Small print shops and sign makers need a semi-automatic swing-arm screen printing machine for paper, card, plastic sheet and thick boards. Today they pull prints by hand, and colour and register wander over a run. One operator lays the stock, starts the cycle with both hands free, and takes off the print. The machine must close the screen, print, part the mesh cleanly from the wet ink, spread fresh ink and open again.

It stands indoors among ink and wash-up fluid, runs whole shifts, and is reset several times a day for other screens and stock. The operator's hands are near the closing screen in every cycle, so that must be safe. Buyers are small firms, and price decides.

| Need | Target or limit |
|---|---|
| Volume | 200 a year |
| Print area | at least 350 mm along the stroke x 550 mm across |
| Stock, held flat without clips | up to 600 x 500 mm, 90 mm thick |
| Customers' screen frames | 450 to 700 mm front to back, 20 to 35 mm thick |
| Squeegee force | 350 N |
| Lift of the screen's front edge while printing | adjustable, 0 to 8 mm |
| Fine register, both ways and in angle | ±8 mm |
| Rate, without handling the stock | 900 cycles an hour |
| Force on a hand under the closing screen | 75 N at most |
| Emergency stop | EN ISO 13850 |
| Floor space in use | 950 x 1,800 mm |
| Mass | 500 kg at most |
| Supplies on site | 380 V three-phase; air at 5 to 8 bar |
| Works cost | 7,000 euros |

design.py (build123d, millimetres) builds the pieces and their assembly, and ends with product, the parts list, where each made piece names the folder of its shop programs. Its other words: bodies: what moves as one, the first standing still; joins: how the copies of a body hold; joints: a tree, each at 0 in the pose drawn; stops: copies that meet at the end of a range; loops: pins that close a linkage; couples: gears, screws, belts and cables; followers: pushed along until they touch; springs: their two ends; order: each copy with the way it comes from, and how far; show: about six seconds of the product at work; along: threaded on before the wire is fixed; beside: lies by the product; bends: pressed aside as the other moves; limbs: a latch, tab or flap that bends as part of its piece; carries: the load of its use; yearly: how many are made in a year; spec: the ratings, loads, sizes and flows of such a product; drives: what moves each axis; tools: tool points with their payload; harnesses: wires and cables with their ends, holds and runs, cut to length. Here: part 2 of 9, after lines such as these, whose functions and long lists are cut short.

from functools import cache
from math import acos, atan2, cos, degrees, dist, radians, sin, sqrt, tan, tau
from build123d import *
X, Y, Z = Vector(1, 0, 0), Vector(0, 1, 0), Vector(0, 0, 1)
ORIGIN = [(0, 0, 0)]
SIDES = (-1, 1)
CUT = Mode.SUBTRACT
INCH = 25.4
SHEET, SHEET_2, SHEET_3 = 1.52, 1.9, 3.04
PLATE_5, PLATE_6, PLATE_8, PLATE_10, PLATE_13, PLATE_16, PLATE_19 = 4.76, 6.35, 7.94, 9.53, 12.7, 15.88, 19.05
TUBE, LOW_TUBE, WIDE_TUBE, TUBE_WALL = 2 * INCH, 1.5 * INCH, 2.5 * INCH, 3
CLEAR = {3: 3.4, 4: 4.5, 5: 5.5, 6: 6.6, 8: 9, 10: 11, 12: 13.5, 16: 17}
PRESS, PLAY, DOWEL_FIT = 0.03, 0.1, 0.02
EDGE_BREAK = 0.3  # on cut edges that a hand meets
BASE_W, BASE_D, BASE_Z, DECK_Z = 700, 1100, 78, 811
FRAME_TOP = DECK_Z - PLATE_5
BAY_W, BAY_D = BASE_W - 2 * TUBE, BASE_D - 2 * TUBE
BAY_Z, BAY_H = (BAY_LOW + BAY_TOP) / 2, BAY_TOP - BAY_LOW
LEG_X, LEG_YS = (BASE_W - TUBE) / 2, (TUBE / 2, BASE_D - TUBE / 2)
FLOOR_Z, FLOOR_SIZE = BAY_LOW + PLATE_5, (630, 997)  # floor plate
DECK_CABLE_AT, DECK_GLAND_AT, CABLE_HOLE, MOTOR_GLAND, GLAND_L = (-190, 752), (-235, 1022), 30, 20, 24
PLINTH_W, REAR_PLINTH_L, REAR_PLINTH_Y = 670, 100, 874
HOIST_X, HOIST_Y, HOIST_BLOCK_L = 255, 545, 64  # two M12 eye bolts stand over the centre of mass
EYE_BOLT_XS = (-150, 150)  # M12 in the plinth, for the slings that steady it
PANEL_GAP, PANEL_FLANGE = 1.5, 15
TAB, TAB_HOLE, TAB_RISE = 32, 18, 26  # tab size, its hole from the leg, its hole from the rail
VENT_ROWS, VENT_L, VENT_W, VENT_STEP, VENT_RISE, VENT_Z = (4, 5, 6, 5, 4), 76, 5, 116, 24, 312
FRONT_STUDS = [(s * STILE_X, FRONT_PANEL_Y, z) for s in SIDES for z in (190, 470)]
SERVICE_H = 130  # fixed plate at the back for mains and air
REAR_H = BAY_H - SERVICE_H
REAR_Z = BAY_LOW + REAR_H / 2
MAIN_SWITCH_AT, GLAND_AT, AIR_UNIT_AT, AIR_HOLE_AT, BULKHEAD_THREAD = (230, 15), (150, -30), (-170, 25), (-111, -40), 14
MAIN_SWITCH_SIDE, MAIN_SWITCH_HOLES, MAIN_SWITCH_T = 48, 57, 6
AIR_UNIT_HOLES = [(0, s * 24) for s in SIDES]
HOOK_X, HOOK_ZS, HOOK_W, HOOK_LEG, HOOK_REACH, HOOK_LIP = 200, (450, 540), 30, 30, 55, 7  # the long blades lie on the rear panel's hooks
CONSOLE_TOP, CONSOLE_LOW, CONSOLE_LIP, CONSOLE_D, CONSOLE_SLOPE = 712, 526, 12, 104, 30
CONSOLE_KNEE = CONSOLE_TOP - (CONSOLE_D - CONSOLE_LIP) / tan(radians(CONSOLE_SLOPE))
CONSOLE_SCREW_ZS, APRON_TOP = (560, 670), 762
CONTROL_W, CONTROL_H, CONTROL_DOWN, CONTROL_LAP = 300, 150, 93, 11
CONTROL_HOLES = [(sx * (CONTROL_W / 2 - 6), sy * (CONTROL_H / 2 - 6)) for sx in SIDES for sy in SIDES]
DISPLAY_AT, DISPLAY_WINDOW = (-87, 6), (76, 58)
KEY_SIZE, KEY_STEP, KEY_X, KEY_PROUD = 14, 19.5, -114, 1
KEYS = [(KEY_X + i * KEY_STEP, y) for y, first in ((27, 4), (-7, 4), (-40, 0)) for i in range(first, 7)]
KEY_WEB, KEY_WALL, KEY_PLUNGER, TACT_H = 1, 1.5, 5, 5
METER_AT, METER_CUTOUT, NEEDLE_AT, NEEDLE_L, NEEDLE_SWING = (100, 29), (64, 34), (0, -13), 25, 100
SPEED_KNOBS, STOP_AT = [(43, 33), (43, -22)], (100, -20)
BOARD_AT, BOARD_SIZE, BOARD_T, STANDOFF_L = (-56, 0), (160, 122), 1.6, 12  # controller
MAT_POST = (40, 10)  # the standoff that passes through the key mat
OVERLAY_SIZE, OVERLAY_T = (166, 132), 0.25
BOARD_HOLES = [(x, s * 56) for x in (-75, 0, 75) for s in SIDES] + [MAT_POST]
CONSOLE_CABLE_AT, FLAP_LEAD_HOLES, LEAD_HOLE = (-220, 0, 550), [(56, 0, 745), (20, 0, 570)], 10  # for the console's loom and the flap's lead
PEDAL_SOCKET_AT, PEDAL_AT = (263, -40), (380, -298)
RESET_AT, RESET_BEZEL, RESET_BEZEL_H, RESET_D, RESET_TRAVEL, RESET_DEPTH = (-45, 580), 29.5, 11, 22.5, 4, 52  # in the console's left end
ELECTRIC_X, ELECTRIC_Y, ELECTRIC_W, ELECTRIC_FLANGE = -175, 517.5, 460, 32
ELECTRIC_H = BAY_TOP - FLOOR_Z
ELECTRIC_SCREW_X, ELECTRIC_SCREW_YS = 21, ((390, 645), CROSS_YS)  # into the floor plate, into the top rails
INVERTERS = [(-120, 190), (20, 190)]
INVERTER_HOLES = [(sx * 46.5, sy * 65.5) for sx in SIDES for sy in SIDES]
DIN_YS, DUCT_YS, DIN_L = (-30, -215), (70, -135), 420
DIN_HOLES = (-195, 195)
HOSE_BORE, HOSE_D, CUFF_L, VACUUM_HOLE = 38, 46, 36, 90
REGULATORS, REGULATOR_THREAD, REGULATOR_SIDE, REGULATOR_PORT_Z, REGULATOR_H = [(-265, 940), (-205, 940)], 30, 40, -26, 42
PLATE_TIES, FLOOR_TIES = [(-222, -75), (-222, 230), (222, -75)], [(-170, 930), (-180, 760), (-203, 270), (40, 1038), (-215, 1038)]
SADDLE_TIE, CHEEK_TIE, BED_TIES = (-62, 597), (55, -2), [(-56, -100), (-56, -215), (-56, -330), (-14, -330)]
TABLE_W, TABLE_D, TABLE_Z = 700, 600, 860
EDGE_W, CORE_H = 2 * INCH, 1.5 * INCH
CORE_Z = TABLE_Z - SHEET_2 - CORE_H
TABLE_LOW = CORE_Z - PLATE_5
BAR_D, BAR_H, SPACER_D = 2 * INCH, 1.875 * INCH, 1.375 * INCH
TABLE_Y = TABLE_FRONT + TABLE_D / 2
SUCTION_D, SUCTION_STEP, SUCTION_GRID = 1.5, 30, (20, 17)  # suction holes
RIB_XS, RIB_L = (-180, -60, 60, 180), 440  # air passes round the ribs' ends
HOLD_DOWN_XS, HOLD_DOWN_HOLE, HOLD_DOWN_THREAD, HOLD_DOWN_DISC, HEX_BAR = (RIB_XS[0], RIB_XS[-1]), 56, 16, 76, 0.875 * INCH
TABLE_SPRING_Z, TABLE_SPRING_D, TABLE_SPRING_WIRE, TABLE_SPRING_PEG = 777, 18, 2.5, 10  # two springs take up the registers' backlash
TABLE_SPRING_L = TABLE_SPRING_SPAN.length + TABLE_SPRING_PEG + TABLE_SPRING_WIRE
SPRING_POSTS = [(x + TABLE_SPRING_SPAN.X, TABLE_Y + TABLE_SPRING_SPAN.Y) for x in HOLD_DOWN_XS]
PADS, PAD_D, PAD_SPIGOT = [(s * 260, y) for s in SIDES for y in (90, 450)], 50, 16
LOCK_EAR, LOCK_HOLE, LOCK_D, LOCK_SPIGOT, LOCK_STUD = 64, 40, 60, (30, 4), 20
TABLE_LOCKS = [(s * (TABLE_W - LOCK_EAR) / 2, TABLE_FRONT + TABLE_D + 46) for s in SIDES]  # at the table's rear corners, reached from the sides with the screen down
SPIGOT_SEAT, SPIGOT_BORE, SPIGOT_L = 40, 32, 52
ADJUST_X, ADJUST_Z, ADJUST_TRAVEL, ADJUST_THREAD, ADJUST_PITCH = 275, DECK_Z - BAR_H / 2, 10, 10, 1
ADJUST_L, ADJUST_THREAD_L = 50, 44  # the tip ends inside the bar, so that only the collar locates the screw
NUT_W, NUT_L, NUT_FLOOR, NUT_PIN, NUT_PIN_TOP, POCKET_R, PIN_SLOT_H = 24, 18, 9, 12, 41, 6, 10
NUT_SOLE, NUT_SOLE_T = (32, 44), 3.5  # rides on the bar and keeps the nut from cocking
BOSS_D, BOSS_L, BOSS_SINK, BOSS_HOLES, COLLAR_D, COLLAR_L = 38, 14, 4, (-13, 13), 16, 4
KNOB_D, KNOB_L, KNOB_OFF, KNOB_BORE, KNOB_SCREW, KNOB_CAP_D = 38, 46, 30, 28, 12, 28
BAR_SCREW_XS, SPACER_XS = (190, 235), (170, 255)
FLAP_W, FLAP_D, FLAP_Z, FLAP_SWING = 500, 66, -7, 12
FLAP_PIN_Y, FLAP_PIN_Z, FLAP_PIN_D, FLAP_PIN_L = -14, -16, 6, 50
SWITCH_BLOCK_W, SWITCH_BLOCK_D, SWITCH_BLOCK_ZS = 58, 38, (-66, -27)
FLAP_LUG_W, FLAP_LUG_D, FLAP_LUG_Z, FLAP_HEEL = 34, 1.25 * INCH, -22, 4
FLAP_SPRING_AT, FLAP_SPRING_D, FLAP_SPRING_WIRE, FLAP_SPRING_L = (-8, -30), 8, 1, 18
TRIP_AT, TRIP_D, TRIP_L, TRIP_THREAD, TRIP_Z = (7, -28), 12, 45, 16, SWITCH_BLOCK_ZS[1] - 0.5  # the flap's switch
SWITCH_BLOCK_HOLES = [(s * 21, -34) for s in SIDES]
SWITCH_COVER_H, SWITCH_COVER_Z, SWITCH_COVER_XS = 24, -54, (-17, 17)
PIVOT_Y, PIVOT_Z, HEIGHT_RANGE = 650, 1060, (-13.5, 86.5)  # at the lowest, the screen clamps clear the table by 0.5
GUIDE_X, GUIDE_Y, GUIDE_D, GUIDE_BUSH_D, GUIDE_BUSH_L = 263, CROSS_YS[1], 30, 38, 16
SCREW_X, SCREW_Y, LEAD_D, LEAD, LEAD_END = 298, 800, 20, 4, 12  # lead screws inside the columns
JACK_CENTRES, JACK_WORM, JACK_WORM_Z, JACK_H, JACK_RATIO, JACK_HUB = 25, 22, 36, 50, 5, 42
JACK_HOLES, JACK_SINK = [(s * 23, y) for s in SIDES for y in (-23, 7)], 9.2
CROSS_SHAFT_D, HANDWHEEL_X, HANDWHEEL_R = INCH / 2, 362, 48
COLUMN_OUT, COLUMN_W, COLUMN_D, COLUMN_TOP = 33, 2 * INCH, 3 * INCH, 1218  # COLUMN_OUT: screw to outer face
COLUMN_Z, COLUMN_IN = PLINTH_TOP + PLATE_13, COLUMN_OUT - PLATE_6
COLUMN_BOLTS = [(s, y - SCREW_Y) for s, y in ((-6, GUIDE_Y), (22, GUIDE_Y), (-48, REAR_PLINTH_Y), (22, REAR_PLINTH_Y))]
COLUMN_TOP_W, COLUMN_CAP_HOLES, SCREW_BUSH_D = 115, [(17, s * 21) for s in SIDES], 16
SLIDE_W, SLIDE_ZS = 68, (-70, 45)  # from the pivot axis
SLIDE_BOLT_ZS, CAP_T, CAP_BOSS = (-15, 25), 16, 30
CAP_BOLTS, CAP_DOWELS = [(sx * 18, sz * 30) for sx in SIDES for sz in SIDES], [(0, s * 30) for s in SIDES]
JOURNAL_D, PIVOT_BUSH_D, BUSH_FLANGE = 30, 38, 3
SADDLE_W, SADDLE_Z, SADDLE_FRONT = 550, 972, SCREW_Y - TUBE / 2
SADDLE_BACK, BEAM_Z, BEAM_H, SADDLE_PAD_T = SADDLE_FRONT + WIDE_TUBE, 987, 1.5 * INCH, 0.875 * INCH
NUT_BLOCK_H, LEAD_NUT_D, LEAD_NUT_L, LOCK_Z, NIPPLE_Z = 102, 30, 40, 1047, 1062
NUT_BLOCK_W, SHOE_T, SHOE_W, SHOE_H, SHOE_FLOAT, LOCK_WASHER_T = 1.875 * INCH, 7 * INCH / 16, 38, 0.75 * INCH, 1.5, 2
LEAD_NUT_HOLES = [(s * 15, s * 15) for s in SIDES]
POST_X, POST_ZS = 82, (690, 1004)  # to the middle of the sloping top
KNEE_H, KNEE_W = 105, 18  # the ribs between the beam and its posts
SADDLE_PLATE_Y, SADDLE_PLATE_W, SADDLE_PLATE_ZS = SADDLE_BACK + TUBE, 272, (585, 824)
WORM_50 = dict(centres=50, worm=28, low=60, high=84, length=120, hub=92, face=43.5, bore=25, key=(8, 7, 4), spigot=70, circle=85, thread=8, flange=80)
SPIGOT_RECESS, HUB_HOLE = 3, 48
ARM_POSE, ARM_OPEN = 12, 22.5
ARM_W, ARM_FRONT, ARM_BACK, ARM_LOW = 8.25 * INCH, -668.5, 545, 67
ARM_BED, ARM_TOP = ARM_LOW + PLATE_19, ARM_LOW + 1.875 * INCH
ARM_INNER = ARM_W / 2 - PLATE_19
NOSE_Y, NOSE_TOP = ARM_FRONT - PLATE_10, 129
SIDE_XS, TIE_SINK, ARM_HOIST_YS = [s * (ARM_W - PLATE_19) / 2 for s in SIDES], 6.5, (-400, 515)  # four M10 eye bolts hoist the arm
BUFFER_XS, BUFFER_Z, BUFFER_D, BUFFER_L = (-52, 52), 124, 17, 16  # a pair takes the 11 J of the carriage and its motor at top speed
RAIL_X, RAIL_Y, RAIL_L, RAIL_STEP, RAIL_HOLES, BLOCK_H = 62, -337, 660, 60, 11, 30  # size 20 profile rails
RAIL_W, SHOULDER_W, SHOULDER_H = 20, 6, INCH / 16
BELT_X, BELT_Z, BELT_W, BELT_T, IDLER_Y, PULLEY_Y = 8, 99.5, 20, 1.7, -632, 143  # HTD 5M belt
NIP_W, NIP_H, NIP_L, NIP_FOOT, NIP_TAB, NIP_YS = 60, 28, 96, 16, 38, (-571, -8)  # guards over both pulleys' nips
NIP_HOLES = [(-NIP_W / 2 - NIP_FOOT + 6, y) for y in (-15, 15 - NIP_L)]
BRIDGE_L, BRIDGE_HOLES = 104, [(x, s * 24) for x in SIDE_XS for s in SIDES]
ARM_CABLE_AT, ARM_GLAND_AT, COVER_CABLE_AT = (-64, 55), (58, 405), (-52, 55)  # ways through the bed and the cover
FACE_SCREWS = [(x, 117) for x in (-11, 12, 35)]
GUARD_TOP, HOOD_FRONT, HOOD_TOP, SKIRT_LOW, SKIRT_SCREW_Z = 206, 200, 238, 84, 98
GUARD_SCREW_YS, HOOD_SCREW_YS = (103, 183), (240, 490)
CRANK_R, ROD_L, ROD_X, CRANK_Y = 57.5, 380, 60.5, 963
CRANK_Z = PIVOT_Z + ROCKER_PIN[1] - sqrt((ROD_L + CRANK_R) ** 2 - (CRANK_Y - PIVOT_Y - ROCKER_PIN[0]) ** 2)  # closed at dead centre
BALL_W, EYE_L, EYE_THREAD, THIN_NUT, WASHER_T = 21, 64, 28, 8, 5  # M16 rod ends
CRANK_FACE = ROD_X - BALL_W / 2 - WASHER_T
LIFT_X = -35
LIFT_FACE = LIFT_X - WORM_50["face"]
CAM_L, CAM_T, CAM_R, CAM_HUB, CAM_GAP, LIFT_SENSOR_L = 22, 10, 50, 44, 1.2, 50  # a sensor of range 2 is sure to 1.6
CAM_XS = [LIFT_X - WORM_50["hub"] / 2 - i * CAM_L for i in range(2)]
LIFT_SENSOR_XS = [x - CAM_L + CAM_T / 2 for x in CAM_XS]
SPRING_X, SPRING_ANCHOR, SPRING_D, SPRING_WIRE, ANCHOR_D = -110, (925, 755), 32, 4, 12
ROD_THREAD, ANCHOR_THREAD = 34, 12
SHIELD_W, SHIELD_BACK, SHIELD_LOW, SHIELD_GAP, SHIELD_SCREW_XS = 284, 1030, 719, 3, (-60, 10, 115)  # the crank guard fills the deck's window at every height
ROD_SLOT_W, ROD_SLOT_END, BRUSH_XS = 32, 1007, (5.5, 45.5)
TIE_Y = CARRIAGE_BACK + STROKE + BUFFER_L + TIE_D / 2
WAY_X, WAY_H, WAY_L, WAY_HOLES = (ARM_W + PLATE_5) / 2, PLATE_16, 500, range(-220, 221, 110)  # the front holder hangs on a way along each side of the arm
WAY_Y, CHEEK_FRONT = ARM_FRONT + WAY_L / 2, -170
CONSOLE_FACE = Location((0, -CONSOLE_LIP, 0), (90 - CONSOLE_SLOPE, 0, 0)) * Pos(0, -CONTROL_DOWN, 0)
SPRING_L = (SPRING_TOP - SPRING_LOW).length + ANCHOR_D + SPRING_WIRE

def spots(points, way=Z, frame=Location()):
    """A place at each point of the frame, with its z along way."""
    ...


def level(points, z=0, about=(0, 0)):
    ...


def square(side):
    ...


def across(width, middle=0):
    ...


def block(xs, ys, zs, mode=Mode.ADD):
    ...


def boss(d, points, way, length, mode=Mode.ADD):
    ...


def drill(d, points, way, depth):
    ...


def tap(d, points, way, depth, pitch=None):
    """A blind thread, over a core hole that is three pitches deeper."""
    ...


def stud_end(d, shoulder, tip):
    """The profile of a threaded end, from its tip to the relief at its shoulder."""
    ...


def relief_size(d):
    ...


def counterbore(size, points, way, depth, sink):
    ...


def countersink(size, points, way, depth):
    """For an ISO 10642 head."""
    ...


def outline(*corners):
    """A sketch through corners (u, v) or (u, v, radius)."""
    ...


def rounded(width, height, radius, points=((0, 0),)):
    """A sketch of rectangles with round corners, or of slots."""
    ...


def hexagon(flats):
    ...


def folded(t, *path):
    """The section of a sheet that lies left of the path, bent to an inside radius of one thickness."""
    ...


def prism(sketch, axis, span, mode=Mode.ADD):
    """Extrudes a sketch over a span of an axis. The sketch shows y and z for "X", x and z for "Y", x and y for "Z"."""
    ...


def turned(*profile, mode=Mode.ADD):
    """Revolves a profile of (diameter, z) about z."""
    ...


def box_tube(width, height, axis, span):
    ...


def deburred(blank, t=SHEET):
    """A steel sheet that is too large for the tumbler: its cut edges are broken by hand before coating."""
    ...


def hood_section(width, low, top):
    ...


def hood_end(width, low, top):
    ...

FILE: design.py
def make_deck():
    """The saddle's posts and the crank guard pass through its window."""
    (inner, outer), side = across(WIDE_TUBE + 2 * SHIELD_GAP, POST_X), SHIELD_W / 2 + SHIELD_GAP
    front, step, back = SADDLE_BACK - SHIELD_GAP, SADDLE_PLATE_Y - SHIELD_GAP, SHIELD_BACK + SHIELD_GAP
    half = [(inner, step), (inner, front), (outer, front), (outer, step), (side, step), (side, back)]
    with BuildPart() as deck:
        prism(rounded(BASE_W, BASE_D, 1.5 * TUBE_WALL, [(0, BASE_D / 2)]), "Z", (0, PLATE_5))
        prism(outline(*((s * x, y, 3) for s in SIDES for x, y in half[::s])), "Z", (0, PLATE_5), CUT)
        drill(VACUUM_HOLE, [(0, TABLE_Y)], Z, PLATE_5)
        drill(HOLD_DOWN_HOLE, [(x, TABLE_Y) for x in HOLD_DOWN_XS], Z, PLATE_5)
        drill(PAD_SPIGOT, PADS, Z, PLATE_5)
        drill(LOCK_SPIGOT[0] + 3 * PLAY, TABLE_LOCKS, Z, PLATE_5)
        drill(TABLE_SPRING_PEG, SPRING_POSTS, Z, PLATE_5)
        drill(CLEAR[12], [(s * HOIST_X, HOIST_Y) for s in SIDES], Z, PLATE_5)
        drill(CABLE_HOLE, [DECK_CABLE_AT], Z, PLATE_5)
        drill(MOTOR_GLAND + 0.5, [DECK_GLAND_AT], Z, PLATE_5)
        drill(REGULATOR_THREAD + 0.5, REGULATORS, Z, PLATE_5)
        drill(5, [hole for s in SIDES for hole in level(JACK_HOLES, about=(s * SCREW_X, SCREW_Y))], Z, PLATE_5)
    return deburred(deck.part, PLATE_5)


@cache
def make_hoist_block():
    """Under the deck and against a side rail, tapped for an eye bolt."""
    rail = BAY_W / 2 - HOIST_X
    with BuildPart() as body:
        block((rail - HOIST_BLOCK_L, rail), across(1.5 * INCH), (-INCH, 0))
        Hole(12 / 2)
    return body.part


def make_plinth():
    with BuildPart() as plinth:
        block(across(PLINTH_W), across(TUBE), (0, TUBE))
        chamfer(plinth.edges().group_by(Axis.Z)[-1], EDGE_BREAK)
        tap(8, [(s * (SCREW_X + x), 0, TUBE) for s in SIDES for x, _ in COLUMN_BOLTS[:2]], -Z, 20)
        tap(12, [(x, 0, TUBE) for x in EYE_BOLT_XS], -Z, 24)
    return plinth.part


@cache
def make_rear_plinth():
    with BuildPart() as plinth:
        block(across(REAR_PLINTH_L), across(TUBE), (0, TUBE))
        tap(8, [(SCREW_X + x - (PLINTH_W - REAR_PLINTH_L) / 2, 0, TUBE) for x, _ in COLUMN_BOLTS[2:]], -Z, 20)
    return plinth.part


@cache
def make_panel_tab():
    with BuildPart() as tab:
        prism(outline((-TAB_HOLE, -TAB / 2), (TAB - TAB_HOLE, -TAB / 2, 5), (TAB - TAB_HOLE, TAB / 2, 5), (-TAB_HOLE, TAB / 2)), "Z", across(SHEET_3))
        Hole(5 / 2)
    return tab.part


def make_service_plate():
    with BuildPart() as plate:
        block(across(BAY_W), across(SERVICE_H), (-SHEET_3, 0))
        prism(rounded(MAIN_SWITCH_SIDE + 1, MAIN_SWITCH_SIDE + 1, 5, [MAIN_SWITCH_AT]), "Z", (-SHEET_3, 0), CUT)
        drill(4, level(square(MAIN_SWITCH_HOLES), about=MAIN_SWITCH_AT), -Z, SHEET_3)
        for d, point in ((20.5, GLAND_AT), (BULKHEAD_THREAD + 0.5, AIR_HOLE_AT)):
            drill(d, [point], -Z, SHEET_3)
        drill(5, level(AIR_UNIT_HOLES, about=AIR_UNIT_AT), -Z, SHEET_3)
    return plate.part


# Panels and console


def vented_panel(bay, height, vent_z, rows):
    """Sits flush in a bay of the frame, with a flange above and below."""
    half = height / 2 - PANEL_GAP
    vents = [((i - (count - 1) / 2) * VENT_STEP, vent_z + (row - len(rows) // 2) * VENT_RISE) for row, count in enumerate(rows) for i in range(count)]
    with BuildPart() as panel:
        prism(folded(SHEET, (half, -PANEL_FLANGE), (half, 0), (-half, 0), (-half, -PANEL_FLANGE)), "X", across(bay - 2 * PANEL_GAP))
        prism(rounded(VENT_L, VENT_W, VENT_W / 2, vents), "Z", (-SHEET, 0), CUT)
        drill(CLEAR[5], [(sx * (bay / 2 - TAB_HOLE), sy * (height / 2 - TAB_RISE)) for sx in SIDES for sy in SIDES], -Z, SHEET)
    return panel.part


def side_panel_blank():
    return vented_panel(BAY_D, BAY_H, VENT_Z - BAY_Z, VENT_ROWS)


@cache
def make_side_panel():
    return deburred(side_panel_blank())


@cache
def make_blade_hook():
    with BuildPart() as hook:
        prism(folded(SHEET_2, (0, HOOK_LEG), (0, -SHEET_2), (HOOK_REACH + SHEET_2, -SHEET_2), (HOOK_REACH + SHEET_2, HOOK_LIP)), "X", across(HOOK_W))
    return hook.part


def rear_panel_blank():
    return vented_panel(BAY_W, REAR_H, VENT_Z - REAR_Z, [count - 2 for count in VENT_ROWS])


def make_rear_panel():
    return deburred(rear_panel_blank())


def make_front_panel():
    """From the top of the stiles; its flange reaches over them to the apron."""
    top = 2 * SHEET + 0.5
    with BuildPart() as panel:
        prism(folded(SHEET, (SHEET, FLOOR_Z + 1 - CONSOLE_LOW), (SHEET, top), (SHEET - PANEL_FLANGE, top)), "X", across(BAY_W - 2 * PANEL_GAP))
        drill(8, [(x, 0, z - CONSOLE_LOW) for x, _, z in FRONT_STUDS], Y, SHEET)  # clears the weld studs' flanges
    return panel.part


def make_apron():
    """The console's back, which rises to the adjuster bar."""
    with BuildPart() as apron:
        block(across(BASE_W), (-SHEET_2, 0), (CONSOLE_LOW - CONSOLE_TOP, APRON_TOP - CONSOLE_TOP))
        drill(CLEAR[6], [(s * LEG_X, 0, z - CONSOLE_TOP) for s in SIDES for z in CONSOLE_SCREW_ZS], -Y, SHEET_2)
        drill(CABLE_HOLE, [Vector(CONSOLE_CABLE_AT) - Z * CONSOLE_TOP], -Y, SHEET_2)
        drill(LEAD_HOLE, [Vector(hole) - Z * CONSOLE_TOP for hole in FLAP_LEAD_HOLES], -Y, SHEET_2)
    return deburred(apron.part, SHEET_2)


def console_path():
    low = CONSOLE_LOW - CONSOLE_TOP
    return [(-SHEET_2, 0), (-CONSOLE_LIP, 0), (-CONSOLE_D, CONSOLE_KNEE - CONSOLE_TOP), (-CONSOLE_D, low), (-SHEET_2, low)]


def make_console():
    face = Plane(CONSOLE_FACE)
    with BuildPart() as console:
        prism(folded(SHEET, *console_path()), "X", across(BASE_W - 2 * SHEET))
        extrude(face * rounded(CONTROL_W - 2 * CONTROL_LAP, CONTROL_H - 2 * CONTROL_LAP, 5), -SHEET, mode=CUT)
        drill(5.4, [face.from_local_coords(hole) for hole in CONTROL_HOLES], -face.z_dir, SHEET)  # for M4 clinch nuts
        drill(16.2, [(*PEDAL_SOCKET_AT, CONSOLE_LOW - CONSOLE_TOP)], Z, SHEET)  # for a GX16 socket
    return console.part


def console_end():
    first, *bends, last = console_path()
    prism(outline(first, *((*bend, 2 * SHEET) for bend in bends), last), "X", across(SHEET))


def make_console_end():
    with BuildPart() as end:
        console_end()
    return end.part


def make_left_console_end():
    with BuildPart() as end:
        console_end()
        drill(22.5, [(-SHEET / 2, RESET_AT[0], RESET_AT[1] - CONSOLE_TOP)], X, SHEET)  # 22 hole
    return end.part


@cache
def make_console_strap():
    with BuildPart() as strap:
        block(across(TUBE - 2 * SHEET), (-PLATE_5, 0), (CONSOLE_SCREW_ZS[0] - 15 - CONSOLE_TOP, CONSOLE_SCREW_ZS[1] + 15 - CONSOLE_TOP))
        drill(6, [(0, 0, z - CONSOLE_TOP) for z in CONSOLE_SCREW_ZS], -Y, PLATE_5)
    return strap.part


def make_control_plate():
    through = (-SHEET_2, 0)
    with BuildPart() as plate:
        prism(rounded(CONTROL_W, CONTROL_H, 4), "Z", through)
        chamfer(plate.edges().group_by(Axis.Z)[-1], EDGE_BREAK)
        prism(rounded(*DISPLAY_WINDOW, 1, [DISPLAY_AT]), "Z", through, CUT)
        prism(rounded(*METER_CUTOUT, 0.5, [METER_AT]), "Z", through, CUT)
        prism(rounded(KEY_SIZE + 0.6, KEY_SIZE + 0.6, 2.3, KEYS), "Z", through, CUT)
        drill(22.5, [STOP_AT], -Z, SHEET_2)  # 22 hole
        drill(7.3, SPEED_KNOBS, -Z, SHEET_2)
        drill(CLEAR[4], CONTROL_HOLES, -Z, SHEET_2)
        drill(4.2, level(BOARD_HOLES, about=BOARD_AT), -Z, SHEET_2)  # for M3 clinch standoffs
    return plate.part


def make_control_overlay():
    """A self-adhesive film round the keys and the display, over the heads of the board's standoffs."""
    with BuildPart() as overlay:
        prism(rounded(*OVERLAY_SIZE, 4, [BOARD_AT]), "Z", (0, OVERLAY_T))
        prism(rounded(*DISPLAY_WINDOW, 1, [DISPLAY_AT]), "Z", (0, OVERLAY_T), CUT)
        prism(rounded(KEY_SIZE + 0.6, KEY_SIZE + 0.6, 2.3, KEYS), "Z", (0, OVERLAY_T), CUT)
    return overlay.part


def key_mat_outline():
    margin = (KEY_STEP + KEY_WALL) / 2
    left, right, step = KEY_X - margin, KEYS[-1][0] + margin, KEYS[0][0] - margin
    low, high, waist = KEYS[-1][1] - margin, KEYS[0][1] + margin, KEYS[-1][1] + margin
    return outline((left, low, 2), (right, low, 2), (right, high, 2), (step, high, 2), (step, waist, 1), (left, waist, 2))


def make_key_mat():
    """Thirteen keys on one web. Its walls stand on the board, and a plunger under each key works a tact switch."""
    foot, cell = SHEET_2 - STANDOFF_L, KEY_STEP - KEY_WALL
    with BuildPart() as mat:
        prism(key_mat_outline(), "Z", (-KEY_WEB, 0))
        for y in sorted({y for _, y in KEYS}):
            xs = [x for x, row in KEYS if row == y]
            prism(rounded(len(xs) * KEY_STEP + KEY_WALL, KEY_STEP + KEY_WALL, 2, [(sum(xs) / len(xs), y)]), "Z", (foot, 0))
        prism(rounded(cell, cell, 1, KEYS), "Z", (foot, -KEY_WEB), CUT)
        prism(rounded(KEY_SIZE, KEY_SIZE, 2, KEYS), "Z", (0, SHEET_2 + KEY_PROUD))
        boss(KEY_PLUNGER, KEYS, -Z, -foot - TACT_H - 0.2)
        drill(5, level([MAT_POST], about=BOARD_AT), -Z, KEY_WEB)
    return mat.part


def make_control_board():
    """Its parts face into the console; keys and display are on its underside."""
    with BuildPart() as board:
        prism(rounded(*BOARD_SIZE, 2), "Z", (0, BOARD_T))
        drill(3.2, [(-x, y) for x, y in BOARD_HOLES], Z, BOARD_T)
    return board.part


def make_electrical_plate():
    half = ELECTRIC_H / 2
    with BuildPart() as plate:
        prism(folded(SHEET_2, (half, -ELECTRIC_FLANGE), (half, 0), (-half, 0), (-half, -ELECTRIC_FLANGE)), "X", across(ELECTRIC_W))
        for s, ys in zip(SIDES, ELECTRIC_SCREW_YS):
            drill(CLEAR[6], [(ELECTRIC_Y - y, s * half, -ELECTRIC_SCREW_X) for y in ys], Y * -s, SHEET_2)
        drill(4, [hole for inverter in INVERTERS for hole in level(INVERTER_HOLES, about=inverter)], -Z, SHEET_2)
        drill(4, [(x, y) for x in DIN_HOLES for y in DIN_YS + DUCT_YS] + PLATE_TIES, -Z, SHEET_2)
    return plate.part


# Vacuum table, register adjusters and safety flap


def pin_slots(points, along_x, more=0):
    """Slots in which the pins of the register nuts run."""
    sizes = (NUT_PIN + 2 * ADJUST_TRAVEL + 4 + more, NUT_PIN)
    prism(rounded(*(sizes if along_x else sizes[::-1]), NUT_PIN, points), "Z", (0, PIN_SLOT_H), CUT)


def nut_pockets(points, along_x):
    sizes = (NUT_L + 2 * ADJUST_TRAVEL, NUT_W + PLAY)
    prism(rounded(*(sizes if along_x else sizes[::-1]), POCKET_R, points), "Z", (-NUT_FLOOR - PLAY / 2, BAR_H / 2), CUT)


def make_table_top():
    with BuildPart() as top:
        with BuildSketch():
            RectangleRounded(TABLE_W, TABLE_D, 1)
            with GridLocations(SUCTION_STEP, SUCTION_STEP, *SUCTION_GRID):
                Circle(SUCTION_D / 2, mode=CUT)
        extrude(amount=SHEET_2)
        chamfer(top.faces().sort_by(Axis.Z)[-1].outer_wire().edges(), EDGE_BREAK)
    return top.part


def make_table_bottom():
    """Two ears at the back reach under the table locks."""
    locks, side, (front, back) = level(TABLE_LOCKS, about=(0, -TABLE_Y)), TABLE_W / 2, across(TABLE_D)
    tip = locks[0][1] + LOCK_EAR / 2
    half = [(side, front), (side, tip, 20), (side - LOCK_EAR, tip, 20), (side - LOCK_EAR, back, 5)]
    with BuildPart() as bottom:
        prism(outline(*half, *((-x, *rest) for x, *rest in reversed(half))), "Z", (0, PLATE_5))
        drill(SPIGOT_SEAT, ORIGIN, Z, PLATE_5)
        drill(LOCK_HOLE, locks, Z, PLATE_5)
        drill(CLEAR[10], [(x, 0) for x in HOLD_DOWN_XS], Z, PLATE_5)
        prism(rounded(38, 14, 7, [(s * ADJUST_X, (BAR_D - TABLE_D) / 2) for s in SIDES]), "Z", (0, PLATE_5), CUT)
        prism(rounded(14, 38, 7, [((TABLE_W - BAR_D) / 2, -SPACER_D / 2 - TABLE_Y)]), "Z", (0, PLATE_5), CUT)
    return bottom.part


def make_front_edge_bar():
    with BuildPart() as bar:
        block(across(TABLE_W), across(EDGE_W), (0, CORE_H))
        pin_slots([(s * ADJUST_X, 0) for s in SIDES], True)
        tap(5, [(x, -EDGE_W / 2, TABLE_Z + z - CORE_Z) for x, z in SWITCH_BLOCK_HOLES], Y, 12)
    return bar.part


def make_rear_edge_bar():
    with BuildPart() as bar:
        block(across(TABLE_W), across(EDGE_W), (0, CORE_H))
    return bar.part


@cache
def make_side_edge_bar():
    with BuildPart() as bar:
        block(across(EDGE_W), across(TABLE_D - 2 * EDGE_W), (0, CORE_H))
        pin_slots([(0, -SPACER_D / 2 - TABLE_Y - NUT_PIN / 2)], False, NUT_PIN)
    return bar.part


@cache
def make_table_rib():
    with BuildPart() as rib:
        block(across(INCH), across(RIB_L), (0, CORE_H))
        tap(10, ORIGIN, Z, 20)
    return rib.part


def make_hose_spigot():
    seat, barb = SPIGOT_SEAT - PLAY, 8 - SPIGOT_L
    with BuildPart() as spigot:
        turned((SPIGOT_BORE, PLATE_5), (seat - 1, PLATE_5), (seat, PLATE_5 - 0.5), (seat, 0), (50, 0), (50, -4), (HOSE_BORE, -4), (HOSE_BORE, barb + 1),
               (HOSE_BORE + 1.5, barb + 1), (HOSE_BORE + 1.5, barb), (HOSE_BORE - 1, -SPIGOT_L), (SPIGOT_BORE, -SPIGOT_L))
    return spigot.part


@cache
def make_slide_pad():
    with BuildPart() as pad:
        high, seat = TABLE_LOW - DECK_Z, PAD_SPIGOT + PRESS
        turned((0, -4.5), (seat - 1, -4.5), (seat, -4), (seat, 0), (PAD_D, 0), (PAD_D, high - 1), (PAD_D - 2, high), (0, high))
    return pad.part


@cache
def make_hold_down_stud():
    """The disc that keeps the table on its pads screws along it; a table spring hooks on the peg below."""
    (end, peg), root = across(TABLE_SPRING_D + 2, TABLE_SPRING_Z - TABLE_LOW), relief_size(HOLD_DOWN_THREAD)
    with BuildPart() as stud:
        turned(*stud_end(10, 0, 22), (HOLD_DOWN_THREAD, 0), (HOLD_DOWN_THREAD, peg + 1.5), (root, peg), (TABLE_SPRING_PEG, peg), (TABLE_SPRING_PEG, end), (root, end), (root, end - 9), (root - 2, end - 10), (0, end - 10))
        drill(5, [(-root / 2, 0, end - 4.5)], X, root)  # for a tommy bar
    return stud.part


@cache
def make_hold_down_disc():
    return make_sleeve(HOLD_DOWN_THREAD, HOLD_DOWN_DISC, PLATE_8)


@cache
def make_spring_post():
    """From the deck's underside; its spigot is plug welded from above."""
    spigot, peg, end = TABLE_SPRING_PEG - 3 * PLAY, TABLE_SPRING_Z + TABLE_SPRING_D / 2 + 1 - FRAME_TOP, TABLE_SPRING_Z - TABLE_SPRING_D / 2 - 1 - FRAME_TOP
    with BuildPart() as post:
        turned((0, 3), (spigot - 1, 3), (spigot, 2.5), (spigot, 0), (18, 0), (18, peg), (TABLE_SPRING_PEG, peg), (TABLE_SPRING_PEG, end), (15, end), (15, end - 2), (13, end - 3), (0, end - 3))
    return post.part


@cache
def make_lock_pad():
    high, (spigot, length) = TABLE_LOW - DECK_Z, LOCK_SPIGOT
    with BuildPart() as pad:
        turned((8, -length), (spigot - 1, -length), (spigot, 0.5 - length), (spigot, 0), (LOCK_D, 0), (LOCK_D, high - 1), (LOCK_D - 2, high), (8, high))
    return pad.part


def make_lock_disc():
    return make_sleeve(CLEAR[8], LOCK_D, PLATE_8)


def make_adjuster_bar():
    with BuildPart() as bar:
        block(across(BASE_W), (0, BAR_D), across(BAR_H))
        nut_pockets([(s * ADJUST_X, BAR_D / 2) for s in SIDES], False)
        drill(ADJUST_THREAD + PLAY, [(s * ADJUST_X, 0, 0) for s in SIDES], Y, BAR_D)
        tap(4, [(s * ADJUST_X, 0, z) for s in SIDES for z in BOSS_HOLES], Y, 8)
        tap(8, [(s * x, BAR_D, 0) for s in SIDES for x in BAR_SCREW_XS], -Y, 17)
    return bar.part


def make_side_adjuster_block():
    face = BASE_W / 2
    with BuildPart() as body:
        block((SPACER_XS[0] - face, 0), across(SPACER_D), across(BAR_H))
        nut_pockets([(-BAR_D / 2, 0)], True)
        drill(ADJUST_THREAD + PLAY, ORIGIN, -X, BAR_D + 2)
        tap(4, [(0, 0, z) for z in BOSS_HOLES], -X, 8)
        drill(CLEAR[8], [(x - face, -SPACER_D / 2, 0) for x in BAR_SCREW_XS], Y, SPACER_D)
    return body.part


def make_bar_spacer():
    middle = sum(SPACER_XS) / 2
    with BuildPart() as spacer:
        block([x - middle for x in SPACER_XS], across(SPACER_D), across(BAR_H))
        drill(CLEAR[8], [(x - middle, -SPACER_D / 2, 0) for x in BAR_SCREW_XS], Y, SPACER_D)
    return spacer.part


@cache
def make_register_screw():
    d, stem, top = ADJUST_THREAD, ADJUST_THREAD - PLAY / 2, KNOB_OFF + KNOB_BORE - 1
    with BuildPart() as screw:
        turned((0, -ADJUST_L), (d - 1.6, -ADJUST_L), (d, 0.8 - ADJUST_L), (d, 0), (COLLAR_D, 0), (COLLAR_D, COLLAR_L), (stem, COLLAR_L), (stem, top - 0.5), (stem - 1, top), (0, top))
        block(across(d), (-d, 1 - d / 2), across(10, KNOB_OFF + KNOB_SCREW), CUT)  # flat for the knob's set screw
    return screw.part


@cache
def make_register_nut():
    with BuildPart() as nut:
        prism(rounded(NUT_W, NUT_L, POCKET_R), "Y", (-NUT_FLOOR, BAR_H / 2))
        prism(rounded(*NUT_SOLE, 3), "Y", (BAR_H / 2, BAR_H / 2 + NUT_SOLE_T))
        boss(NUT_PIN - PLAY / 2, ORIGIN, Y, NUT_PIN_TOP)
        Hole(ADJUST_THREAD / 2)
    return nut.part


@cache
def make_register_boss():
    bore, seat = ADJUST_THREAD, COLLAR_L + PLAY
    with BuildPart() as cap:
        turned((COLLAR_D + 1, 0), (BOSS_D, 0), (BOSS_D, BOSS_L - 0.5), (BOSS_D - 1, BOSS_L), (bore, BOSS_L), (bore, seat), (COLLAR_D + 1, seat))
        counterbore(4, [(0, y, BOSS_L) for y in BOSS_HOLES], -Z, BOSS_L, BOSS_SINK)
    return cap.part


@cache
def make_register_knob():
    with BuildPart() as knob:
        turned((0, 0), (KNOB_D - 4, 0), (KNOB_D, 2), (KNOB_D, KNOB_L - 3), (KNOB_D - 6, KNOB_L), (0, KNOB_L))
        drill(ADJUST_THREAD, ORIGIN, Z, KNOB_BORE)
        drill(KNOB_CAP_D, [(0, 0, KNOB_L)], -Z, SHEET)
        drill(6, [(0, 0, KNOB_SCREW)], -Y, KNOB_D)
    return knob.part


@cache
def make_knob_cap():
    with BuildPart() as cap:
        boss(KNOB_CAP_D - 0.3, ORIGIN, -Z, SHEET)
    return cap.part


def safety_flap_blank():
    with BuildPart() as flap:
        prism(folded(SHEET, (-1.5, FLAP_Z - 12), (-1.5, FLAP_Z), (-FLAP_D, FLAP_Z), (-FLAP_D, FLAP_Z - 9)), "X", across(FLAP_W))
    return flap.part


def make_safety_flap():
    return deburred(safety_flap_blank())


def make_flap_lug():
    """Its heel stops the flap level; its toe works the switch, and comes down on the block."""
    toe, heel = -SWITCH_BLOCK_D, FLAP_LUG_D - SWITCH_BLOCK_D
    with BuildPart() as lug:
        block(across(FLAP_LUG_W), (toe, heel), (FLAP_LUG_Z, FLAP_Z - SHEET))
        block(across(FLAP_LUG_W), (heel - FLAP_HEEL, heel), (SWITCH_BLOCK_ZS[1], FLAP_LUG_Z))
        drill(FLAP_PIN_D + PLAY, [(-FLAP_LUG_W / 2, FLAP_PIN_Y, FLAP_PIN_Z)], X, FLAP_LUG_W)
    return lug.part


def make_switch_block():
    (low, top), front = SWITCH_BLOCK_ZS, -SWITCH_BLOCK_D
    with BuildPart() as body:
        block(across(FLAP_PIN_L + 2), across(14, FLAP_PIN_Y), (top, FLAP_PIN_Z + 5.5))
        block(across(FLAP_LUG_W + 0.8), (front, 0), (top, 0), CUT)
        block(across(SWITCH_BLOCK_W), (front, 0), (low, top))
        block(across(SWITCH_BLOCK_W), (-ADJUST_TRAVEL - 2, 0), (low, TABLE_LOW - TABLE_Z), CUT)  # clears the adjuster bar
        drill(FLAP_PIN_D - DOWEL_FIT, [(-SWITCH_BLOCK_W / 2, FLAP_PIN_Y, FLAP_PIN_Z)], X, SWITCH_BLOCK_W)
        drill(FLAP_SPRING_D + 1, [(*FLAP_SPRING_AT, FLAP_LUG_Z)], -Z, FLAP_SPRING_L)
        drill(TRIP_D, [(*TRIP_AT, low)], Z, TRIP_THREAD)  # switch M12 x 1
        drill(TRIP_D + 0.5, [(*TRIP_AT, top)], -Z, top - low - TRIP_THREAD)
        counterbore(5, [(x, front, z) for x, z in SWITCH_BLOCK_HOLES], Y, SWITCH_BLOCK_D, 8)
        tap(3, [(x, front, SWITCH_COVER_Z) for x in SWITCH_COVER_XS], Y, 8)
    return body.part


def make_switch_cover():
    with BuildPart() as cover:
        prism(rounded(SWITCH_BLOCK_W, SWITCH_COVER_H, 1), "Y", (-SHEET, 0))
        drill(CLEAR[3], [(x, 0, 0) for x in SWITCH_COVER_XS], -Y, SHEET)
    return cover.part


# Columns and saddle


@cache
def make_column_foot():
    outer = PLINTH_W / 2 - SCREW_X
    with BuildPart() as foot:
        block((outer - REAR_PLINTH_L, outer), (GUIDE_Y - TUBE / 2 - SCREW_Y, REAR_PLINTH_Y + TUBE / 2 - SCREW_Y), across(PLATE_13))
        prism(rounded(2 * REAR_PLINTH_L + LEAD_D + 4, LEAD_D + 4, LEAD_D, [(-REAR_PLINTH_L, 0)]), "Z", across(PLATE_13), CUT)  # goes on past the lead screw
        with Locations((GUIDE_X - SCREW_X, GUIDE_Y - SCREW_Y)):
            Hole(GUIDE_D / 2)
        with Locations(*COLUMN_BOLTS):
            Hole(CLEAR[8] / 2)
    return foot.part


@cache
def make_column():
    """A channel round the lead screw. The ends of the lock lever's slot stop the saddle."""
    height, slot = (0, COLUMN_TOP - COLUMN_Z), HEIGHT_RANGE[1] - HEIGHT_RANGE[0] + 10 + PLAY
    with BuildPart() as column:
        block(across(COLUMN_D), (0, COLUMN_W), height)
        block(across(COLUMN_D - 2 * PLATE_6), (PLATE_6, COLUMN_W), height, CUT)
        prism(rounded(CLEAR[10], slot, CLEAR[10], [(0, LOCK_Z + sum(HEIGHT_RANGE) / 2 - COLUMN_Z)]), "Y", (0, PLATE_6), CUT)
    return column.part

@cache
def make_column_cap():
    with BuildPart() as cap:
        block((COLUMN_OUT - COLUMN_W, COLUMN_OUT - PLATE_6), across(COLUMN_D - 2 * PLATE_6), (-PLATE_13, 0))
        prism(rounded(2 * LEAD_D + 24, LEAD_D + 4, LEAD_D, [(-LEAD_D, 0)]), "Z", (-PLATE_13, 0), CUT)
        drill(6, COLUMN_CAP_HOLES, -Z, PLATE_13)
    return cap.part


@cache
def make_column_top():
    x, y, inner = GUIDE_X - SCREW_X, GUIDE_Y - SCREW_Y, COLUMN_OUT - COLUMN_TOP_W
    with BuildPart() as top:
        corners = (inner, y - 21, 5), (x + 22, y - 21, 5), (COLUMN_OUT, -COLUMN_D / 2, 5), (COLUMN_OUT, COLUMN_D / 2), (inner, COLUMN_D / 2, 5)
        prism(outline(*corners), "Z", across(PLATE_8))
        Hole(SCREW_BUSH_D / 2)
        with Locations((x, y)):
            Hole(CLEAR[8] / 2)
        with Locations(*COLUMN_CAP_HOLES):
            Hole(CLEAR[6] / 2)
    return top.part


def make_cross_shaft():
    end = HANDWHEEL_X + 28
    with BuildPart() as shaft:
        boss(CROSS_SHAFT_D, [(-end, 0, 0)], X, 2 * end)
        for s in SIDES:
            for x in (s * SCREW_X + JACK_HUB - 6, s * (HANDWHEEL_X + 8)):
                block(across(10, x), across(CROSS_SHAFT_D), (5, CROSS_SHAFT_D), CUT)  # flats for the set screws
    return shaft.part


@cache
def make_handwheel():
    """Three lobes."""
    with BuildPart() as wheel:
        with BuildSketch(Plane.YZ.offset(16)) as lobes:
            RegularPolygon(HANDWHEEL_R + 12, 3, rotation=90)
            fillet(lobes.vertices(), 12)
        extrude(amount=24)
        fillet(wheel.edges().group_by(Axis.X)[-1], 3)
        boss(30, ORIGIN, X, 16)
        drill(CROSS_SHAFT_D + PLAY, ORIGIN, X, 30)
        drill(6, [(8, 0, 0)], Z, 15)
    return wheel.part


def make_saddle_beam():
    with BuildPart() as beam:
        block(across(SADDLE_W), (0, WIDE_TUBE), (0, BEAM_H))
    return beam.part


@cache
def make_saddle_post():
    """Its top slopes as the open arm does, which leaves 33 for fingers."""
    high = POST_ZS[1] - POST_ZS[0]
    with BuildPart() as post:
        box_tube(WIDE_TUBE, TUBE, "Z", (0, high + TUBE))
        split(bisect_by=Plane(Location((0, 0, high), (-ARM_OPEN, 0, 0))), keep=Keep.BOTTOM)
    return post.part


@cache
def make_post_cap():
    with BuildPart() as cap:
        prism(rounded(WIDE_TUBE - TUBE_WALL, round((TUBE - TUBE_WALL) / cos(radians(ARM_OPEN))), TUBE_WALL), "Z", (0, SHEET_3))
    return cap.part


@cache
def make_saddle_rib():
    with BuildPart() as rib:
        prism(outline((0, 0), (2 * KNEE_W, 0), (2 * KNEE_W, -3), (KNEE_W, -KNEE_W / 2, KNEE_W), (KNEE_W, -KNEE_H, 5), (0, -KNEE_H)), "Y", across(PLATE_10))
    return rib.part


@cache
def make_nut_block():
    """It runs 2 clear of the column; the lock shoe floats in its groove."""
    inner = SADDLE_W / 2 - SCREW_X
    with BuildPart() as body:
        block((inner, inner + NUT_BLOCK_W), across(TUBE), (0, NUT_BLOCK_H))
        block((COLUMN_IN - SHOE_T - SHOE_FLOAT, COLUMN_IN), across(TUBE), across(SHOE_H + 2 * PLAY, LOCK_Z - SADDLE_Z), CUT)
        drill(LEAD_D + 2, ORIGIN, Z, NUT_BLOCK_H)
        drill(LEAD_NUT_D + PLAY / 2, ORIGIN, Z, LEAD_NUT_L + 1)
        tap(5, LEAD_NUT_HOLES, Z, 14)
        drill(6, [(0, 0, NIPPLE_Z - SADDLE_Z)], -X, TUBE)
    return body.part


@cache
def make_lock_shoe():
    """The lock lever draws it against the inside of the column, and puts no side load on the lead screw."""
    with BuildPart() as shoe:
        block((-SHOE_T, 0), across(SHOE_W), across(SHOE_H))
        drill(10, ORIGIN, -X, SHOE_T)
    return shoe.part


@cache
def make_saddle_pad():
    with BuildPart() as pad:
        block([SADDLE_W / 2 - GUIDE_X - x for x in (0, 1.875 * INCH)], across(SADDLE_PAD_T), (BEAM_Z - 5 - PIVOT_Z, SLIDE_ZS[1]))
        drill(CLEAR[10], [(0, -SADDLE_PAD_T / 2, z) for z in SLIDE_BOLT_ZS], Y, SADDLE_PAD_T)
    return pad.part


def make_saddle_plate():
    """Cut away on the right, where the crank and the rod swing."""
    (left, right), (low, high) = across(SADDLE_PLATE_W), (z - CRANK_Z for z in SADDLE_PLATE_ZS)
    (near, far), crank, rod = across(ROD_SLOT_W, ROD_X), CRANK_R + 5, CRANK_R + 60
    with BuildPart() as plate:
        prism(outline((left, low, 5), (0, low, 5), (0, crank, 20), (near, crank, 5), (near, rod, 8), (far, rod, 8), (far, crank, 5), (right, crank, 5), (right, high, 5), (left, high, 5)), "Y", (0, PLATE_13))
        drill(12, [(x, 0, 0) for x in LIFT_SENSOR_XS], Y, PLATE_13)  # sensors M12 x 1
        drill(4, [(SADDLE_TIE[0], 0, SADDLE_TIE[1] - CRANK_Z)], Y, PLATE_13)
        tap(5, [(x, PLATE_13 / 2, high) for x in SHIELD_SCREW_XS], -Z, 10)
    return plate.part


def make_crank_guard():
    """From the top front edge of the saddle plate. Its slots, for the rod and the spring, are open to the front."""
    low, back, corner = SHIELD_LOW - SADDLE_PLATE_ZS[1], SHIELD_BACK - SADDLE_PLATE_Y, 3 * SHEET
    with BuildPart() as guard:
        prism(hood_section(SHIELD_W, low, SHEET), "Y", (0, back - corner))
        prism(folded(SHEET, (back, low), (back, SHEET), (0, SHEET)), "X", across(SHIELD_W - 2 * corner))
        for x, width, end in ((ROD_X, ROD_SLOT_W, ROD_SLOT_END), (SPRING_X, SPRING_D + 6, SPRING_ANCHOR[0] + SPRING_D / 2 + 3)):
            prism(rounded(width, 2 * (end - SADDLE_PLATE_Y), width, [(x, 0)]), "Z", (0, SHEET), CUT)
        drill(CLEAR[5], [(x, PLATE_13 / 2) for x in SHIELD_SCREW_XS], Z, SHEET)
    return guard.part


def make_gearbox_cheek():
    front = SADDLE_PLATE_Y + PLATE_13 - CRANK_Y
    low, high = (z - CRANK_Z for z in SADDLE_PLATE_ZS)
    with BuildPart() as cheek:
        prism(outline((front, low), (55, low, 10), (55, 55, 10), (front + 45, high, 10), (front, high)), "X", (-PLATE_13, 0))
        drill(HUB_HOLE, ORIGIN, -X, PLATE_13)
        drill(WORM_50["spigot"] + PLAY, ORIGIN, -X, SPIGOT_RECESS)  # side face of worm box 050
        countersink(8, [(-PLATE_13, y, z) for y, z in square(WORM_50["circle"] / sqrt(2))], X, PLATE_13)
        drill(10, [(0, SPRING_ANCHOR[0] - CRANK_Y, SPRING_ANCHOR[1] - CRANK_Z)], -X, PLATE_13)
    return cheek.part


@cache
def make_pivot_slide():
    """Runs on a guide rod, and is the rear half of a pivot bearing."""
    back = SADDLE_FRONT - SADDLE_PAD_T - PIVOT_Y
    with BuildPart() as slide:
        block(across(SLIDE_W), (0, back), SLIDE_ZS)
        drill(PIVOT_BUSH_D, [(-SLIDE_W / 2, 0, 0)], X, SLIDE_W)
        drill(GUIDE_BUSH_D, [(0, GUIDE_Y - PIVOT_Y, SLIDE_ZS[0])], Z, SLIDE_ZS[1] - SLIDE_ZS[0])
        tap(8, [(x, 0, z) for x, z in CAP_BOLTS], Y, 20)
        drill(6 - DOWEL_FIT, [(x, 0, z) for x, z in CAP_DOWELS], Y, 15)
        tap(10, [(0, back, z) for z in SLIDE_BOLT_ZS], -Y, 20.5)
    return slide.part


@cache
def make_pivot_cap():
    with BuildPart() as cap:
        block(across(SLIDE_W), (-CAP_T, 0), SLIDE_ZS)
        block(across(SLIDE_W), (-CAP_BOSS, 0), across(PIVOT_BUSH_D))
        drill(PIVOT_BUSH_D, [(-SLIDE_W / 2, 0, 0)], X, SLIDE_W)
        counterbore(8, [(x, -CAP_T, z) for x, z in CAP_BOLTS], Y, CAP_T, 4)
        drill(6 + DOWEL_FIT, [(x, 0, z) for x, z in CAP_DOWELS], -Y, CAP_T)
    return cap.part


# Lift


def make_crank_shaft():
    width, _, depth = WORM_50["key"]
    bore, shoulder = WORM_50["bore"], LIFT_X + WORM_50["hub"] / 2
    with BuildPart() as shaft:
        boss(bore - 0.02, [(CRANK_FACE, 0, 0)], -X, CRANK_FACE - CAM_XS[1] + CAM_L)
        chamfer(shaft.edges().filter_by(GeomType.CIRCLE), 1)
        boss(34, [(shoulder, 0, 0)], X, CRANK_FACE - PLATE_19 - shoulder)
        prism(rounded(80, width, width, [(LIFT_X, 0)]), "Z", (bore / 2 - depth, bore), CUT)  # keyed shaft 25
    return shaft.part


def make_crank():
    with BuildPart() as crank:
        prism(rounded(48, CRANK_R + 48, 24, [(0, CRANK_R / 2)]), "X", (-PLATE_19, 0))
        drill(WORM_50["bore"], ORIGIN, -X, PLATE_19)
        drill(16, [(0, 0, CRANK_R)], -X, PLATE_19)
    return crank.part


@cache
def make_lift_cam():
    """Its lobe passes a sensor at a dead centre of the crank."""
    with BuildPart() as cam:
        with BuildSketch(Plane.YZ.offset(-CAM_L)) as lobe:
            Circle(CAM_HUB / 2)
            Rectangle(24, CAM_R, align=(Align.CENTER, Align.MIN))
            fillet(lobe.vertices().filter_by_position(Axis.Y, 1, CAM_R), 6)
        extrude(amount=CAM_T)
        boss(CAM_HUB - 4, ORIGIN, -X, CAM_L)
        drill(WORM_50["bore"], ORIGIN, -X, CAM_L)
        drill(6, [(CAM_T / 2 - CAM_L, 0, 0)], -Z, CAM_HUB)
    return cam.part


def make_connecting_rod():
    """A turnbuckle, threaded right-hand below and left-hand above: it sets the shut arm parallel to the table."""
    start, neck = EYE_L - EYE_THREAD + 6, EYE_L + THIN_NUT + 8
    with BuildPart() as rod:
        boss(16, [(0, 0, start)], Z, ROD_L - 2 * start)
        chamfer(rod.edges().filter_by(GeomType.CIRCLE), 1.5)
        prism(hexagon(HEX_BAR), "Z", (neck, ROD_L - neck))
    return rod.part


def make_rod_end_spacer():
    return make_sleeve(16.5, 22, WASHER_T)


@cache
def make_spring_anchor():
    reach = LIFT_FACE - PLATE_13 - SPRING_X + SPRING_D / 2 + 1
    with BuildPart() as pin:
        turned(*stud_end(10, 0, -ANCHOR_THREAD), (20, 0), (20, 4), (ANCHOR_D, 4), (ANCHOR_D, reach), (0, reach))
        prism(hexagon(HEX_BAR), "Z", (reach, reach + 7))
    return pin.part


def tension_spring(outer, wire, length):
    r = (outer - wire) / 2
    with BuildPart() as spring:
        turned((outer - 2 * wire, 2 * r), (outer, 2 * r), (outer, length - 2 * r), (outer - 2 * wire, length - 2 * r))
        with Locations(*spots([(0, 0, r), (0, 0, length - r)], Y)):
            Torus(r, wire / 2)
        boss(0.9 * wire, [(r, 0, r)], Z, length - 2 * r)
        block(across(2 * outer), across(2 * outer), (0, length), Mode.INTERSECT)
    return spring.part


def make_balance_spring():
    return tension_spring(SPRING_D, SPRING_WIRE, SPRING_L)


def make_flap_spring():
    return make_sleeve(FLAP_SPRING_D - 2 * FLAP_SPRING_WIRE, FLAP_SPRING_D, FLAP_SPRING_L)


def make_table_spring():
    return tension_spring(TABLE_SPRING_D, TABLE_SPRING_WIRE, TABLE_SPRING_L)


# Welded arm


def rail_holes():
    return [(0, (i - RAIL_HOLES // 2) * RAIL_STEP) for i in range(RAIL_HOLES)]


def rail_shoulder():
    return across(SHOULDER_W, (RAIL_W + SHOULDER_W) / 2 - RAIL_X), across(RAIL_L - RAIL_STEP, RAIL_Y)


def make_arm_bed():
    """The left rail lies against the shoulder; the right one is set parallel by the carriage."""
    with BuildPart() as bed:
        block(across(2 * ARM_INNER), (ARM_FRONT, ARM_BACK), (-PLATE_19, 0))
        block(*rail_shoulder(), (0, SHOULDER_H))
        tap(5, [hole for s in SIDES for hole in level(rail_holes(), about=(s * RAIL_X, RAIL_Y))], -Z, 13)  # rail bed 20
        drill(8, [(BELT_X, IDLER_Y)], -Z, PLATE_19)
        drill(CABLE_HOLE, [ARM_CABLE_AT], -Z, PLATE_19)
        drill(MOTOR_GLAND, [ARM_GLAND_AT], -Z, PLATE_19)  # gland M20 x 1.5
        tap(4, level(BED_TIES, -PLATE_19), Z, 7)
        tap(4, [(BELT_X - s * x, end - s * y) for s, end in zip(SIDES, NIP_YS) for x, y in NIP_HOLES], -Z, 9)
    return bed.part


@cache
def make_arm_side():
    with BuildPart() as side:
        block(across(PLATE_19), (ARM_FRONT, ARM_BACK), (ARM_LOW - ARM_TOP, 0))
        tap(8, [(0, PULLEY_Y + y) for _, y in BRIDGE_HOLES[:2]], -Z, 18)
        tap(6, [(0, TIE_Y)], -Z, 15)
        tap(10, [(0, y) for y in ARM_HOIST_YS], -Z, 20)
        drill(5, [(-PLATE_19 / 2, y, SKIRT_SCREW_Z - ARM_TOP) for y in GUARD_SCREW_YS + HOOD_SCREW_YS], X, PLATE_19)
        drill(5, [(-PLATE_19 / 2, WAY_Y + y, ARM_LOW + WAY_H / 2 - ARM_TOP) for y in WAY_HOLES], X, PLATE_19)
    return side.part


def make_arm_nose():
    with BuildPart() as nose:
        block(across(ARM_W + 2 * PLATE_5), (-PLATE_10, 0), (ARM_LOW, NOSE_TOP))  # closes the holder's ways
        drill(6, [(x, 0, z) for x, z in FACE_SCREWS], -Y, PLATE_10)
        drill(4, [(x, 0, BUFFER_Z) for x in BUFFER_XS], -Y, PLATE_10)
    return nose.part


def make_arm_tail():
    with BuildPart() as tail:
        prism(hood_end(ARM_W - 1, ARM_LOW, HOOD_TOP - SHEET - 0.5), "Y", (0, PLATE_6))
    return tail.part
